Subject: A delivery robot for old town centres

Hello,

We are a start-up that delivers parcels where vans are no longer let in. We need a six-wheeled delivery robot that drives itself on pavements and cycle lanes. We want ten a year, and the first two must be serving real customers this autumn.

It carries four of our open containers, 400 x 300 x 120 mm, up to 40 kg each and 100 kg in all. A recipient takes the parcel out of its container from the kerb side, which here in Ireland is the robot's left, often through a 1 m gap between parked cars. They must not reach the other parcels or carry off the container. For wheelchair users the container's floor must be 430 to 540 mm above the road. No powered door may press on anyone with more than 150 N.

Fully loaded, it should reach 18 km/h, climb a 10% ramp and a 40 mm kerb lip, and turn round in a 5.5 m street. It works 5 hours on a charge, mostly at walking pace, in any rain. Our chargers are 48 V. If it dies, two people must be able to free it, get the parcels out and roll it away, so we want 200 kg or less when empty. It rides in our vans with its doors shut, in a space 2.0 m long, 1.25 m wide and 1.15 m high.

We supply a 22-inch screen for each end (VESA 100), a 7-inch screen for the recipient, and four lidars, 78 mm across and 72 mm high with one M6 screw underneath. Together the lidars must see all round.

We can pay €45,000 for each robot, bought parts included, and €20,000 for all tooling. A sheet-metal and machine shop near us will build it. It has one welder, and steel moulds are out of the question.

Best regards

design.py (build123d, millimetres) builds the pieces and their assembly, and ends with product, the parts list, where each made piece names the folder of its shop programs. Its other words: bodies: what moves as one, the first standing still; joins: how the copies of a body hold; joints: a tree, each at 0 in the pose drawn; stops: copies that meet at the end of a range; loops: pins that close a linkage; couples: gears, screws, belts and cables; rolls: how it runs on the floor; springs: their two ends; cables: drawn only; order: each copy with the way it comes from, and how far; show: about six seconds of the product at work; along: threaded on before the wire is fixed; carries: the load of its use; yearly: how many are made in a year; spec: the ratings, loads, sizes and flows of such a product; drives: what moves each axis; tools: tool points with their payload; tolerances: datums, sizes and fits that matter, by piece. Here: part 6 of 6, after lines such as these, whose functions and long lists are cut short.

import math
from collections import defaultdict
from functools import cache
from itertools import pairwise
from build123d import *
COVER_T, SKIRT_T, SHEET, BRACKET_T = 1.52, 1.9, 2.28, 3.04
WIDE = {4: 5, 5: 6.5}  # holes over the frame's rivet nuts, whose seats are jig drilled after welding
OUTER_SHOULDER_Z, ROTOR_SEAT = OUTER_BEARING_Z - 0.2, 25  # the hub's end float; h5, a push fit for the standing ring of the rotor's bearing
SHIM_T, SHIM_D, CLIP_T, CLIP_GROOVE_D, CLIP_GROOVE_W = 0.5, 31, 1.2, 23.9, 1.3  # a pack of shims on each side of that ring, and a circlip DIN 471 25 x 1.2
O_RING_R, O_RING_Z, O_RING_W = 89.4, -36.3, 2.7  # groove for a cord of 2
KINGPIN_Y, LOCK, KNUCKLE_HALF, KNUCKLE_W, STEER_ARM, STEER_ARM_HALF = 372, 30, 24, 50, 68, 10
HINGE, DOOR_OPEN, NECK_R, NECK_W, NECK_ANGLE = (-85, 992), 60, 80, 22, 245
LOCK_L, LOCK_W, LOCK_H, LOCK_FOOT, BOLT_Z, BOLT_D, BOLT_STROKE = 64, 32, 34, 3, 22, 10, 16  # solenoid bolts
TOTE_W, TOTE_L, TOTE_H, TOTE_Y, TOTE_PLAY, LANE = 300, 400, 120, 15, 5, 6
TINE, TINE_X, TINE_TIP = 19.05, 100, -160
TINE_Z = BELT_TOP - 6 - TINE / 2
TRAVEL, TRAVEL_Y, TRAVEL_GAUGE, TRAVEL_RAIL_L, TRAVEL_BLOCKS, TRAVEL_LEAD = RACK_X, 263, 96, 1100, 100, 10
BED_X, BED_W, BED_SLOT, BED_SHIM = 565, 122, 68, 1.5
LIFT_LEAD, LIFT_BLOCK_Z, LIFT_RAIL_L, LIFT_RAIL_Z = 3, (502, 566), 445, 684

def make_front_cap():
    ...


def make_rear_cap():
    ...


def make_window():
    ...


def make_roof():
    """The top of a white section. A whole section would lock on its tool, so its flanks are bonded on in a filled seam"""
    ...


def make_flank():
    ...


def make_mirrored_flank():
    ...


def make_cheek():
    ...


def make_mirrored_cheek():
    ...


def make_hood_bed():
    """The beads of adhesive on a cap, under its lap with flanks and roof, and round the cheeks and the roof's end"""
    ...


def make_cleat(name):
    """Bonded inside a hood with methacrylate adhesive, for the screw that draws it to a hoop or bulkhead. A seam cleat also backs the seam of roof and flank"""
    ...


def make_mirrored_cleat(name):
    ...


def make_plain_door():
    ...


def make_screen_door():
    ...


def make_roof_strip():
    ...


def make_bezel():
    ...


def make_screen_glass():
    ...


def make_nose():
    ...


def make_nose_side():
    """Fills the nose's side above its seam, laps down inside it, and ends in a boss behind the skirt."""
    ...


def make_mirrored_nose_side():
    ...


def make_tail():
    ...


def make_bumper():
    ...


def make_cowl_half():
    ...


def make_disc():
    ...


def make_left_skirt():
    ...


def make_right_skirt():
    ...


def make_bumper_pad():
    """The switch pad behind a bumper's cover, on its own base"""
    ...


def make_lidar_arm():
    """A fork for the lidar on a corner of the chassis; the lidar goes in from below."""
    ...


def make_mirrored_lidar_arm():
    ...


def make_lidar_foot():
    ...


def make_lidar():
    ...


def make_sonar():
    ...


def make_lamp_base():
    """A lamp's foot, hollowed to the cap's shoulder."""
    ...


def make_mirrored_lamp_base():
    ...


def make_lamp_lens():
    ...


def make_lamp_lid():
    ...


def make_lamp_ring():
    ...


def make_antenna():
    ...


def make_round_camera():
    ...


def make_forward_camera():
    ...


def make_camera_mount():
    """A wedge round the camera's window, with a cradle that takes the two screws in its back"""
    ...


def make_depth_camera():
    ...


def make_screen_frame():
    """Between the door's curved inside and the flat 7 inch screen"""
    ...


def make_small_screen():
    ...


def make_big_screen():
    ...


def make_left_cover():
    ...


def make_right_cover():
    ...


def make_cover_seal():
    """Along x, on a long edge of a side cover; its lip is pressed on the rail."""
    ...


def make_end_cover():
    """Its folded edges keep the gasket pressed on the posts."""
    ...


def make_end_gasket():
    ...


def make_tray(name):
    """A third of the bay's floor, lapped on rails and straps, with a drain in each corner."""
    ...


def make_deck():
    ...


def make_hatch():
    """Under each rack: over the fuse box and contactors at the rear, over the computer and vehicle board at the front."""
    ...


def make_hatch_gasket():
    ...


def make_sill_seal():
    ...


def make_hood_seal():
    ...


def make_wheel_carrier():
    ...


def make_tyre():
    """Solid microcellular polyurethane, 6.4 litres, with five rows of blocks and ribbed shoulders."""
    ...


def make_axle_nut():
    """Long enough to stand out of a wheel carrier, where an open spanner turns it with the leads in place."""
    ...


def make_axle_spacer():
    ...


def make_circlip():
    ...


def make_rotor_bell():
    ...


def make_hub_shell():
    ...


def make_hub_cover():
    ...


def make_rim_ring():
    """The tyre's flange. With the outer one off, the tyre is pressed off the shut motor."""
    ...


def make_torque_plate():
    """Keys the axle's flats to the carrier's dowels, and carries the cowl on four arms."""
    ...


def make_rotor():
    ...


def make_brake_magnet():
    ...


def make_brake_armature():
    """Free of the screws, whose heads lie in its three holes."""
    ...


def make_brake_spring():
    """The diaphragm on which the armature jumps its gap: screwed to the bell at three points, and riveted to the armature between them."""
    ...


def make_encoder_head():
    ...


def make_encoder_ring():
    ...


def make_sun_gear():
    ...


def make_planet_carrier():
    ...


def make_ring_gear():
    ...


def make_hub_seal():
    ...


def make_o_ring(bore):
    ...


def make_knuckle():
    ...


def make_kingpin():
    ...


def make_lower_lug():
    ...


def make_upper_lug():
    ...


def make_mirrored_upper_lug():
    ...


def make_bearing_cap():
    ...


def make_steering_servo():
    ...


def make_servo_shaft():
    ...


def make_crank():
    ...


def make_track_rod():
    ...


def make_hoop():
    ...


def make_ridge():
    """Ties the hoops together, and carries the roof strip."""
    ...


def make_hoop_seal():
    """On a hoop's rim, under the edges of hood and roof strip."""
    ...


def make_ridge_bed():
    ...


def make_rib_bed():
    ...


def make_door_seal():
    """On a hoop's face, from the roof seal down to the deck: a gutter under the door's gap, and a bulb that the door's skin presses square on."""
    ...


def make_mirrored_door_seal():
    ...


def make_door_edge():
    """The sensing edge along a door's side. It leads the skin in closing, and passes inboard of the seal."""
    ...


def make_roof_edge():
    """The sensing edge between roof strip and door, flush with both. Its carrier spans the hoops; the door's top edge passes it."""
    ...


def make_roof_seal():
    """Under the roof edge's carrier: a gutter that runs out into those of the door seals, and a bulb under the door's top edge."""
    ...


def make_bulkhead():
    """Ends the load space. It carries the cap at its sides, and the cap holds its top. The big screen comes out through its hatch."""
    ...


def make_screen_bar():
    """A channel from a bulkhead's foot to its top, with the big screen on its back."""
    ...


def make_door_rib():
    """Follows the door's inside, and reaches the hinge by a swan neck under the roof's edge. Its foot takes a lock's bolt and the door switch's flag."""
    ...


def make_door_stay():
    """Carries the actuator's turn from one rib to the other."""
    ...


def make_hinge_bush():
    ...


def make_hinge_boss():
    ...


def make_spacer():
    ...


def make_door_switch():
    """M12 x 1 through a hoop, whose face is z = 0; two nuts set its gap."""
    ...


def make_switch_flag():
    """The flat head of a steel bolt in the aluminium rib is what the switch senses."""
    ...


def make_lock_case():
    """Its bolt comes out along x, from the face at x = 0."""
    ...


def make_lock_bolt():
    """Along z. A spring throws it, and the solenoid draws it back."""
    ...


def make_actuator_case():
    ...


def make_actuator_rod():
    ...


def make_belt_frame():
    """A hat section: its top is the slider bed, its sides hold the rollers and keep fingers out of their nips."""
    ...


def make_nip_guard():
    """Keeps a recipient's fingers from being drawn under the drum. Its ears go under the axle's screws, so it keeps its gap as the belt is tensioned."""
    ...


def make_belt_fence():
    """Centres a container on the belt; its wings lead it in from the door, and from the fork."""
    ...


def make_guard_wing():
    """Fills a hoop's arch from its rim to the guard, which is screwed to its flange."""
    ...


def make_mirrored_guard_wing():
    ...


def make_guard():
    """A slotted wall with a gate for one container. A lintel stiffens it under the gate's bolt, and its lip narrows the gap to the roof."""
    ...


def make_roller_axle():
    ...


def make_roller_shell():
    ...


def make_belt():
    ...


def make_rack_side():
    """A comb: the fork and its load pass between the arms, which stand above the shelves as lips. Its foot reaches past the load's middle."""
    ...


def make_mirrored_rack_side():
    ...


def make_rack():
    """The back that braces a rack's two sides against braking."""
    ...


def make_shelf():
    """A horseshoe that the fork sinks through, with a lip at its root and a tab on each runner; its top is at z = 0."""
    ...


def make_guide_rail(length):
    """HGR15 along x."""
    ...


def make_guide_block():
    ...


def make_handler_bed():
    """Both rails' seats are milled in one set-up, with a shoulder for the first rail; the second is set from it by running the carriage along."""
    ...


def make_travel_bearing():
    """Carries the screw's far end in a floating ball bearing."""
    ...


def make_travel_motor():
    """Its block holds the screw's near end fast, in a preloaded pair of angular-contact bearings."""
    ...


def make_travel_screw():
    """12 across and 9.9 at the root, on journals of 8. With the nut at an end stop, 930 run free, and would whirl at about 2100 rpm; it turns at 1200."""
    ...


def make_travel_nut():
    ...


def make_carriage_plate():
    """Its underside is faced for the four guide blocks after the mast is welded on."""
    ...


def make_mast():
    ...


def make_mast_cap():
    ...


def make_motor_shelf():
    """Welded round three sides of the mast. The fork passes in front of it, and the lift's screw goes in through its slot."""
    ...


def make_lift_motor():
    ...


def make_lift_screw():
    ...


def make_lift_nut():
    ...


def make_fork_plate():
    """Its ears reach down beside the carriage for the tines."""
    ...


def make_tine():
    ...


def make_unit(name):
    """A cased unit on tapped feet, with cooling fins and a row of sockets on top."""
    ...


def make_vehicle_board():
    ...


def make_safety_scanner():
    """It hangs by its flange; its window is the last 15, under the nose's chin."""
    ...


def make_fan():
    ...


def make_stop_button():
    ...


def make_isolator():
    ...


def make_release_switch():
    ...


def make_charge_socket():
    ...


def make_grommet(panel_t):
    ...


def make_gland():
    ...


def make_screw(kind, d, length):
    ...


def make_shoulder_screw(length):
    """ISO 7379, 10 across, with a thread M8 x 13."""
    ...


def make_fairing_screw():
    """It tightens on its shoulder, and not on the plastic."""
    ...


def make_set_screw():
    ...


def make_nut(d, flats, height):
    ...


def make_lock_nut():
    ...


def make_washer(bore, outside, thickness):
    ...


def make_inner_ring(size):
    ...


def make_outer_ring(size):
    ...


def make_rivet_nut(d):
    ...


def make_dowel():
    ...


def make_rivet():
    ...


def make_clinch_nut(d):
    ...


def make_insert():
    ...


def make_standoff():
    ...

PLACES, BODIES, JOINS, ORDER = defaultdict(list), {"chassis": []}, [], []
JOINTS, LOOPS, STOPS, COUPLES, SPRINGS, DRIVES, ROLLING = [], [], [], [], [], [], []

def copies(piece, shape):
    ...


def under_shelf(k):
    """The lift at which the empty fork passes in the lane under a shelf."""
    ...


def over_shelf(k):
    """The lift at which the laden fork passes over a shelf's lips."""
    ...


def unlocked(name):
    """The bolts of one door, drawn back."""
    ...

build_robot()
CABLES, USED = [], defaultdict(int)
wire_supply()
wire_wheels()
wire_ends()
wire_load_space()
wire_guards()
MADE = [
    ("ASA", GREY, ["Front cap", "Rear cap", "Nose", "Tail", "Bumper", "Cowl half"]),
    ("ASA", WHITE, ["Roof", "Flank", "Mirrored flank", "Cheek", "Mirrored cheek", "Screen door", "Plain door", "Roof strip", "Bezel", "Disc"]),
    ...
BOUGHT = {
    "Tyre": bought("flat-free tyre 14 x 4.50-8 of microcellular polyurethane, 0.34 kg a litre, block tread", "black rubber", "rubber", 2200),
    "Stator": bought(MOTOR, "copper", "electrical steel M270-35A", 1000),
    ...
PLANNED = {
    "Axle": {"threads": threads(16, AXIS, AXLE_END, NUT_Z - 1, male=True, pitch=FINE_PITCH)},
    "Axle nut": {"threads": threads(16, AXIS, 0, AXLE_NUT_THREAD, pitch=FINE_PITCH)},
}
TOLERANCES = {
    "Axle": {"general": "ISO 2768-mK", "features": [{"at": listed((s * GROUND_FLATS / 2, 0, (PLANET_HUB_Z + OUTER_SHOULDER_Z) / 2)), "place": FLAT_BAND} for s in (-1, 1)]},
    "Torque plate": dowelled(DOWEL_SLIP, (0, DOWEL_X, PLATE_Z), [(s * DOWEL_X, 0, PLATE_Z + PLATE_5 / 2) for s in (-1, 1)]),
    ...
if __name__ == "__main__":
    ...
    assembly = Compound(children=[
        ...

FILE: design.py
        *copies("Brake magnet", make_brake_magnet()),  # Brake magnet
        *copies("Encoder head", make_encoder_head()),  # Encoder head
        *copies("Axle spacer", make_axle_spacer()),  # Axle spacer
        *copies("Shim pack", make_washer(ROTOR_SEAT + 0.1, SHIM_D, SHIM_T)),  # Shim pack
        *copies("Circlip", make_circlip()),  # Circlip
        *copies("Rotor bell", make_rotor_bell()),  # Rotor bell
        *copies("Rotor", make_rotor()),  # Rotor
        *copies("Encoder ring", make_encoder_ring()),  # Encoder ring
        *copies("Inner ring 6005", make_inner_ring(6005)),  # Inner ring 6005
        *copies("Outer ring 6005", make_outer_ring(6005)),  # Outer ring 6005
        *copies("Sun gear", make_sun_gear()),  # Sun gear
        *copies("Planet carrier", make_planet_carrier()),  # Planet carrier
        *copies("Ring gear", make_ring_gear()),  # Ring gear
        *copies("Brake armature", make_brake_armature()),  # Brake armature
        *copies("Brake spring", make_brake_spring()),  # Brake spring
        *copies("Hub cover", make_hub_cover()),  # Hub cover
        *copies("Inner ring 6205", make_inner_ring(6205)),  # Inner ring 6205
        *copies("Outer ring 6205", make_outer_ring(6205)),  # Outer ring 6205
        *copies("Hub seal", make_hub_seal()),  # Hub seal
        *copies("O-ring", make_o_ring(2 * O_RING_R - 0.4)),  # O-ring
        *copies("Hub shell", make_hub_shell()),  # Hub shell
        *copies("Inner ring 6204", make_inner_ring(6204)),  # Inner ring 6204
        *copies("Outer ring 6204", make_outer_ring(6204)),  # Outer ring 6204
        *copies("Tyre", make_tyre()),  # Tyre
        *copies("Rim ring", make_rim_ring()),  # Rim ring
        *copies("Torque plate", make_torque_plate()),  # Torque plate
        *copies("Cowl half", make_cowl_half()),  # Cowl half
        *copies("Disc", make_disc()),  # Disc
        *copies("Wheel carrier", make_wheel_carrier()),  # Wheel carrier
        *copies("Axle nut", make_axle_nut()),  # Axle nut
        *copies("Knuckle", make_knuckle()),  # Knuckle
        *copies("Kingpin", make_kingpin()),  # Kingpin
        *copies("Upper lug", make_upper_lug()),  # Upper lug
        *copies("Inner ring 6203", make_inner_ring(6203)),  # Inner ring 6203
        *copies("Outer ring 6203", make_outer_ring(6203)),  # Outer ring 6203
        *copies("Lower lug", make_lower_lug()),  # Lower lug
        *copies("Bearing cap", make_bearing_cap()),  # Bearing cap
        *copies("Steering servo", make_steering_servo()),  # Steering servo
        *copies("Servo shaft", make_servo_shaft()),  # Servo shaft
        *copies("Crank", make_crank()),  # Crank
        *copies("Track rod", make_track_rod()),  # Track rod
        *copies("Mirrored upper lug", make_mirrored_upper_lug()),  # Mirrored upper lug
        *copies("Left cover", make_left_cover()),  # Left cover
        *copies("Cover seal", make_cover_seal()),  # Cover seal
        *copies("Cable gland", make_gland()),  # Cable gland
        *copies("Right cover", make_right_cover()),  # Right cover
        *copies("Cover grommet", make_grommet(COVER_T)),  # Cover grommet
        *copies("End cover", make_end_cover()),  # End cover
        *copies("End gasket", make_end_gasket()),  # End gasket
        *copies("Fan", make_fan()),  # Fan
        *copies("Front tray", make_tray("Front tray")),  # Front tray
        *copies("Vehicle board", make_vehicle_board()),  # Vehicle board
        *copies("Safety scanner", make_safety_scanner()),  # Safety scanner
        *copies("Wheel driver", make_unit("Wheel driver")),  # Wheel driver
        *copies("Computer", make_unit("Computer")),  # Computer
        *copies("Router", make_unit("Router")),  # Router
        *copies("Safety controller", make_unit("Safety controller")),  # Safety controller
        *copies("Navigation unit", make_unit("Navigation unit")),  # Navigation unit
        *copies("Locker controller", make_unit("Locker controller")),  # Locker controller
        *copies("Battery tray", make_tray("Battery tray")),  # Battery tray
        *copies("Battery", make_unit("Battery")),  # Battery
        *copies("Rear tray", make_tray("Rear tray")),  # Rear tray
        *copies("Fuse box", make_unit("Fuse box")),  # Fuse box
        *copies("Contactor", make_unit("Contactor")),  # Contactor
        *copies("Precharge unit", make_unit("Precharge unit")),  # Precharge unit
        *copies("Rescue battery", make_unit("Rescue battery")),  # Rescue battery
        *copies("Converter 24 V", make_unit("Converter 24 V")),  # Converter 24 V
        *copies("Converter 12 V", make_unit("Converter 12 V")),  # Converter 12 V
        *copies("Deck", make_deck()),  # Deck
        *copies("Hatch", make_hatch()),  # Hatch
        *copies("Hatch gasket", make_hatch_gasket()),  # Hatch gasket
        *copies("Sill seal", make_sill_seal()),  # Sill seal
        *copies("Hood seal", make_hood_seal()),  # Hood seal
        *copies("Left skirt", make_left_skirt()),  # Left skirt
        *copies("Right skirt", make_right_skirt()),  # Right skirt
        *copies("Stop button", make_stop_button()),  # Stop button
        *copies("Panel nut", make_nut(22, 27, 6)),  # Panel nut
        *copies("Button seal", make_washer(22, 30, 1.5)),  # Button seal
        *copies("Isolator", make_isolator()),  # Isolator
        *copies("Release switch", make_release_switch()),  # Release switch
        *copies("Charge socket", make_charge_socket()),  # Charge socket
        *copies("Sonar", make_sonar()),  # Sonar
        *copies("Parcel sensor", make_sonar()),  # Parcel sensor
        *copies("Deck grommet", make_grommet(SHEET)),  # Deck grommet
        *copies("Camera mount", make_camera_mount()),  # Camera mount
        *copies("Depth camera", make_depth_camera()),  # Depth camera
        *copies("Nose", make_nose()),  # Nose
        *copies("Nose side", make_nose_side()),  # Nose side
        *copies("Mirrored nose side", make_mirrored_nose_side()),  # Mirrored nose side
        *copies("Bumper pad", make_bumper_pad()),  # Bumper pad
        *copies("Bumper", make_bumper()),  # Bumper
        *copies("Lidar arm", make_lidar_arm()),  # Lidar arm
        *copies("Lidar foot", make_lidar_foot()),  # Lidar foot
        *copies("Lidar", make_lidar()),  # Lidar
        *copies("Mirrored lidar arm", make_mirrored_lidar_arm()),  # Mirrored lidar arm
        *copies("Tail", make_tail()),  # Tail
        *copies("Rack", make_rack()),  # Rack
        *copies("Rack side", make_rack_side()),  # Rack side
        *copies("Mirrored rack side", make_mirrored_rack_side()),  # Mirrored rack side
        *copies("Shelf", make_shelf()),  # Shelf
        *copies("Handler bed", make_handler_bed()),  # Handler bed
        *copies("Bed shim", make_washer(WIDE[5], 20, BED_SHIM)),  # Bed shim
        *copies("Travel rail", make_guide_rail(TRAVEL_RAIL_L)),  # Travel rail
        *copies("Guide block", make_guide_block()),  # Guide block
        *copies("Travel motor", make_travel_motor()),  # Travel motor
        *copies("Travel screw", make_travel_screw()),  # Travel screw
        *copies("Travel nut", make_travel_nut()),  # Travel nut
        *copies("Travel bearing", make_travel_bearing()),  # Travel bearing
        *copies("Hoop", make_hoop()),  # Hoop
        *copies("Hoop seal", make_hoop_seal()),  # Hoop seal
        *copies("Door switch", make_door_switch()),  # Door switch
        *copies("Switch nut", make_nut(12, 17, 4)),  # Switch nut
        *copies("Door seal", make_door_seal()),  # Door seal
        *copies("Mirrored door seal", make_mirrored_door_seal()),  # Mirrored door seal
        *copies("Door edge", make_door_edge()),  # Door edge
        *copies("Switch flag", make_switch_flag()),  # Switch flag
        *copies("Lock case", make_lock_case()),  # Lock case
        *copies("Lock bolt", make_lock_bolt()),  # Lock bolt
        *copies("Guard wing", make_guard_wing()),  # Guard wing
        *copies("Mirrored guard wing", make_mirrored_guard_wing()),  # Mirrored guard wing
        *copies("Guard", make_guard()),  # Guard
        *copies("Hinge boss", make_hinge_boss()),  # Hinge boss
        *copies("Spacer", make_spacer()),  # Spacer
        *copies("Actuator case", make_actuator_case()),  # Actuator case
        *copies("Actuator rod", make_actuator_rod()),  # Actuator rod
        *copies("Belt frame", make_belt_frame()),  # Belt frame
        *copies("Drum axle", make_roller_axle()),  # Drum axle
        *copies("Drum shell", make_roller_shell()),  # Drum shell
        *copies("Idler axle", make_roller_axle()),  # Idler axle
        *copies("Idler shell", make_roller_shell()),  # Idler shell
        *copies("Belt", make_belt()),  # Belt
        *copies("Nip guard", make_nip_guard()),  # Nip guard
        *copies("Belt fence", make_belt_fence()),  # Belt fence
        *copies("Carriage plate", make_carriage_plate()),  # Carriage plate
        *copies("Mast", make_mast()),  # Mast
        *copies("Mast cap", make_mast_cap()),  # Mast cap
        *copies("Motor shelf", make_motor_shelf()),  # Motor shelf
        *copies("Lift rail", make_guide_rail(LIFT_RAIL_L)),  # Lift rail
        *copies("Lift motor", make_lift_motor()),  # Lift motor
        *copies("Lift screw", make_lift_screw()),  # Lift screw
        *copies("Lift nut", make_lift_nut()),  # Lift nut
        *copies("Fork plate", make_fork_plate()),  # Fork plate
        *copies("Tine", make_tine()),  # Tine
        *copies("Ridge", make_ridge()),  # Ridge
        *copies("Ridge bed", make_ridge_bed()),  # Ridge bed
        *copies("Screen bar", make_screen_bar()),  # Screen bar
        *copies("Big screen", make_big_screen()),  # Big screen
        *copies("Bulkhead", make_bulkhead()),  # Bulkhead
        *copies("Screen door", make_screen_door()),  # Screen door
        *copies("Door stay", make_door_stay()),  # Door stay
        *copies("Door rib", make_door_rib()),  # Door rib
        *copies("Rib bed", make_rib_bed()),  # Rib bed
        *copies("Hinge bush", make_hinge_bush()),  # Hinge bush
        *copies("Screen frame", make_screen_frame()),  # Screen frame
        *copies("Small screen", make_small_screen()),  # Small screen
        *copies("Screen glass", make_screen_glass()),  # Screen glass

        *copies("Bezel", make_bezel()),  # Bezel
        *copies("Plain door", make_plain_door()),  # Plain door
        *copies("Rear cap", make_rear_cap()),  # Rear cap
        *copies("Window", make_window()),  # Window
        *copies("Round camera", make_round_camera()),  # Round camera
        *copies("Antenna", make_antenna()),  # Antenna
        *copies("Roof", make_roof()),  # Roof
        *copies("Hood bed", make_hood_bed()),  # Hood bed
        *copies("Top cleat", make_cleat("Top cleat")),  # Top cleat
        *copies("Low cleat", make_cleat("Low cleat")),  # Low cleat
        *copies("Mirrored low cleat", make_mirrored_cleat("Low cleat")),  # Mirrored low cleat
        *copies("Seam cleat", make_cleat("Seam cleat")),  # Seam cleat
        *copies("Mirrored seam cleat", make_mirrored_cleat("Seam cleat")),  # Mirrored seam cleat
        *copies("Cap cleat", make_cleat("Cap cleat")),  # Cap cleat
        *copies("Mirrored cap cleat", make_mirrored_cleat("Cap cleat")),  # Mirrored cap cleat
        *copies("Brow cleat", make_cleat("Brow cleat")),  # Brow cleat
        *copies("Mirrored brow cleat", make_mirrored_cleat("Brow cleat")),  # Mirrored brow cleat
        *copies("Flank", make_flank()),  # Flank
        *copies("Cheek", make_cheek()),  # Cheek
        *copies("Lamp base", make_lamp_base()),  # Lamp base
        *copies("Lamp ring", make_lamp_ring()),  # Lamp ring
        *copies("Lamp lens", make_lamp_lens()),  # Lamp lens
        *copies("Lamp lid", make_lamp_lid()),  # Lamp lid
        *copies("Mirrored flank", make_mirrored_flank()),  # Mirrored flank
        *copies("Mirrored cheek", make_mirrored_cheek()),  # Mirrored cheek
        *copies("Mirrored lamp base", make_mirrored_lamp_base()),  # Mirrored lamp base
        *copies("Front cap", make_front_cap()),  # Front cap
        *copies("Forward camera", make_forward_camera()),  # Forward camera
        *copies("Roof seal", make_roof_seal()),  # Roof seal
        *copies("Roof edge", make_roof_edge()),  # Roof edge
        *copies("Roof strip", make_roof_strip()),  # Roof strip
        *copies("Clinch nut M6", make_clinch_nut(6)),  # Clinch nut M6
        *copies("Rivet nut M4", make_rivet_nut(4)),  # Rivet nut M4
        *copies("Rivet nut M5", make_rivet_nut(5)),  # Rivet nut M5
        *copies("Washer M6", make_washer(6.4, 18, 1.6)),  # Washer M6
        *copies("Button screw M6x12", make_screw("Button", 6, 12)),  # Button screw M6x12
        *copies("Washer M16", make_washer(17, 30, 3)),  # Washer M16
        *copies("Washer M12", make_washer(13, 37, 3)),  # Washer M12
        *copies("Cap screw M12x20", make_screw("Cap", 12, 20)),  # Cap screw M12x20
        *copies("Set screw M6x8", make_set_screw()),  # Set screw M6x8
        *copies("Button screw M4x12", make_screw("Button", 4, 12)),  # Button screw M4x12
        *copies("Button screw M4x14", make_screw("Button", 4, 14)),  # Button screw M4x14
        *copies("Sealing screw M5x10", make_screw("Sealing", 5, 10)),  # Sealing screw M5x10
        *copies("Button screw M5x16", make_screw("Button", 5, 16)),  # Button screw M5x16
        *copies("Button screw M5x12", make_screw("Button", 5, 12)),  # Button screw M5x12
        *copies("Fairing screw M5x8", make_fairing_screw()),  # Fairing screw M5x8
        *copies("Flanged screw M5x10", make_screw("Flanged", 5, 10)),  # Flanged screw M5x10
        *copies("Flanged screw M5x16", make_screw("Flanged", 5, 16)),  # Flanged screw M5x16
        *copies("Dowel", make_dowel()),  # Dowel
        *copies("Lock nut M16", make_lock_nut()),  # Lock nut M16
        *copies("Cap screw M8x25", make_screw("Cap", 8, 25)),  # Cap screw M8x25
        *copies("Cap screw M5x25", make_screw("Cap", 5, 25)),  # Cap screw M5x25
        *copies("Button screw M6x16", make_screw("Button", 6, 16)),  # Button screw M6x16
        *copies("Shoulder screw 10x12", make_shoulder_screw(12)),  # Shoulder screw 10x12
        *copies("Nut M16", make_nut(16, 24, 8)),  # Nut M16
        *copies("Standoff", make_standoff()),  # Standoff
        *copies("Button screw M3x6", make_screw("Button", 3, 6)),  # Button screw M3x6
        *copies("Button screw M4x8", make_screw("Button", 4, 8)),  # Button screw M4x8
        *copies("Clinch nut M4", make_clinch_nut(4)),  # Clinch nut M4
        *copies("Insert", make_insert()),  # Insert
        *copies("Button screw M5x10", make_screw("Button", 5, 10)),  # Button screw M5x10
        *copies("Rivet", make_rivet()),  # Rivet
        *copies("Cap screw M4x16", make_screw("Cap", 4, 16)),  # Cap screw M4x16
        *copies("Button screw M5x20", make_screw("Button", 5, 20)),  # Button screw M5x20
        *copies("Button screw M4x10", make_screw("Button", 4, 10)),  # Button screw M4x10
        *copies("Button screw M8x20", make_screw("Button", 8, 20)),  # Button screw M8x20
        *copies("Shoulder screw 10x30", make_shoulder_screw(30)),  # Shoulder screw 10x30
        *copies("Nut M8", make_nut(8, 13, 4)),  # Nut M8
        *copies("Washer M8", make_washer(8.4, 24, 2)),  # Washer M8
        *copies("Button screw M8x16", make_screw("Button", 8, 16)),  # Button screw M8x16
        *copies("Cap screw M4x20", make_screw("Cap", 4, 20)),  # Cap screw M4x20
        *copies("Countersunk screw M4x12", make_screw("Countersunk", 4, 12)),  # Countersunk screw M4x12
        *copies("Countersunk screw M4x16", make_screw("Countersunk", 4, 16)),  # Countersunk screw M4x16
        *copies("Button screw M5x25", make_screw("Button", 5, 25)),  # Button screw M5x25
        *copies("Button screw M4x16", make_screw("Button", 4, 16)),  # Button screw M4x16
    ])

product = {
    "name": "Six-wheeled delivery robot",
    "yearly": 10,
    "pieces": {**{name: {"folder": name.lower().replace(" ", "_"), "material": material, "finish": finish, **PLANNED.get(name, {})} for material, finish, names in MADE for name in names}, **BOUGHT},
    "bodies": BODIES,
    "joins": JOINS,
    "joints": JOINTS,
    "loops": LOOPS,
    "stops": STOPS,
    "couples": COUPLES,
    "springs": SPRINGS,
    "drives": DRIVES,
    "tolerances": TOLERANCES,
    "rolls": {"along": [-1, 0, 0], "wheels": ROLLING},
    "tools": [{"on": "Tine-1", "at": [0, TOTE_Y, TINE_Z + TINE / 2], "payload_kg": 40}],
    "carries": [{"on": ["Deck-1"], "newtons": 1000}, {"on": ["Shelf-1", "Shelf-2"], "newtons": 800}],
    # 48 V, 100 A: battery > isolator > fuse box > two contactors in series > fuse box > three dual wheel drivers (25 A each from the rail,
    #   40 A a phase at peak) and two steering servos (4 A each); the converters (12 and 8 A) are fused ahead of the contactors.
    #   The precharge unit bridges the second contactor, which closes when the drivers' capacitors are full; 2.2 A flows at most.
    #   The charge socket goes to the battery's own fused input. Nothing aboard is above 60 V, so nothing is earthed.
    # 24 V, 21 A: converter > safety controller (contactor and precharge coils; brakes, 3.8 A, through the wheel drivers), rescue battery's charger,
    #   and locker controller: travel (12 A at peak) and lift (13 A), which never run together, on its 15 A channels, and the brakes of both;
    #   two door actuators and the belt drum on the others; five solenoid bolts (0.4 A each); their encoders and switches, and the parcel sensor.
    # 24 V, 5 A: rescue battery > release switch > the wheel drivers' and locker controller's release inputs. These are plain diodes and relays
    #   that free the brakes, or draw the bolts and open the doors, with all else dead, and only while the key is held over against its spring.
    #   Off run, its two positive-break contacts open the stop chain by their own lead to the safety controller, so no drive has torque.
    # 12 V, 25 A: converter > computer (lidars, cameras, screens), router, navigation unit and vehicle board (lamps, fans, sonars, CAN).
    #   Router and navigation unit each have a lead to the antenna. The board's left lamp channel lights both left lamps, its right one both right.
    # Each wheel has three leads from its driver: phases (3 x 1.5 mm2, PTFE), brake, and encoder with Hall sensors.
    # Every other cable holds all the cores of its unit, supply and return, and ends in a keyed plug that isn't drawn
    # Each steering servo has its power from the fuse box and its CAN from the rear wheel driver.
    # Six stop buttons, bumpers, safety lidar and radio stop go to the safety controller, which drops contactors and brakes,
    #   and takes the torque off the wheel drivers and the locker controller. So do the door switches, which keep the torque off travel
    #   and lift while a door is open, and the sensing edges, which stop a closing door and let it only open.
    # Of its 40 inputs 36 are used: two each for 6 stop buttons, 2 door switches, 2 roof edges, 2 pairs of door edges, 2 bumpers,
    #   safety lidar, radio stop and release switch, and one for each contactor's mirror contact.
    "cables": CABLES,
    "order": ORDER,
    "show": [
        {"move": {"roll": 700}, "seconds": 1},
        {"move": {"rear left steering": 20, "rear right steering": LOCK}, "seconds": 0.4},  # Ackermann: the right wheel is the inner one
        {"move": {"rear left steering": 0, "rear right steering": 0}, "seconds": 0.4},
        {"move": {**unlocked("left"), **unlocked("right"), "gate bolt": -BOLT_STROKE}, "seconds": 0.1},
        {"light": True, "move": {"left door": DOOR_OPEN, "right door": DOOR_OPEN}, "seconds": 0.7},
        {"move": {"belt drum": 880}, "seconds": 0.5},
        {"move": {"lift": over_shelf(0)}, "seconds": 0.3},  # stores a container on a lower shelf
        {"move": {"travel": TRAVEL}, "seconds": 0.5},
        {"move": {"lift": under_shelf(0)}, "seconds": 0.3},
        {"move": {"travel": 0}, "seconds": 0.4},
        {"move": {"lift": under_shelf(1)}, "seconds": 0.3},  # fetches one from an upper shelf
        {"move": {"travel": -TRAVEL}, "seconds": 0.4},
        {"move": {"lift": over_shelf(1)}, "seconds": 0.3},
        {"move": {"travel": 0}, "seconds": 0.4},
        {"move": {"lift": 0}, "seconds": 0.4},
        {"move": {"left door": 0, "right door": 0}, "seconds": 0.6},
        {"move": dict.fromkeys([*unlocked("left"), *unlocked("right"), "gate bolt"], 0), "seconds": 0.1},
    ],
    "spec": {"size": [1800, 1200, 1000], "grams": 200000, "volts": 48, "run_hours": 5},
}
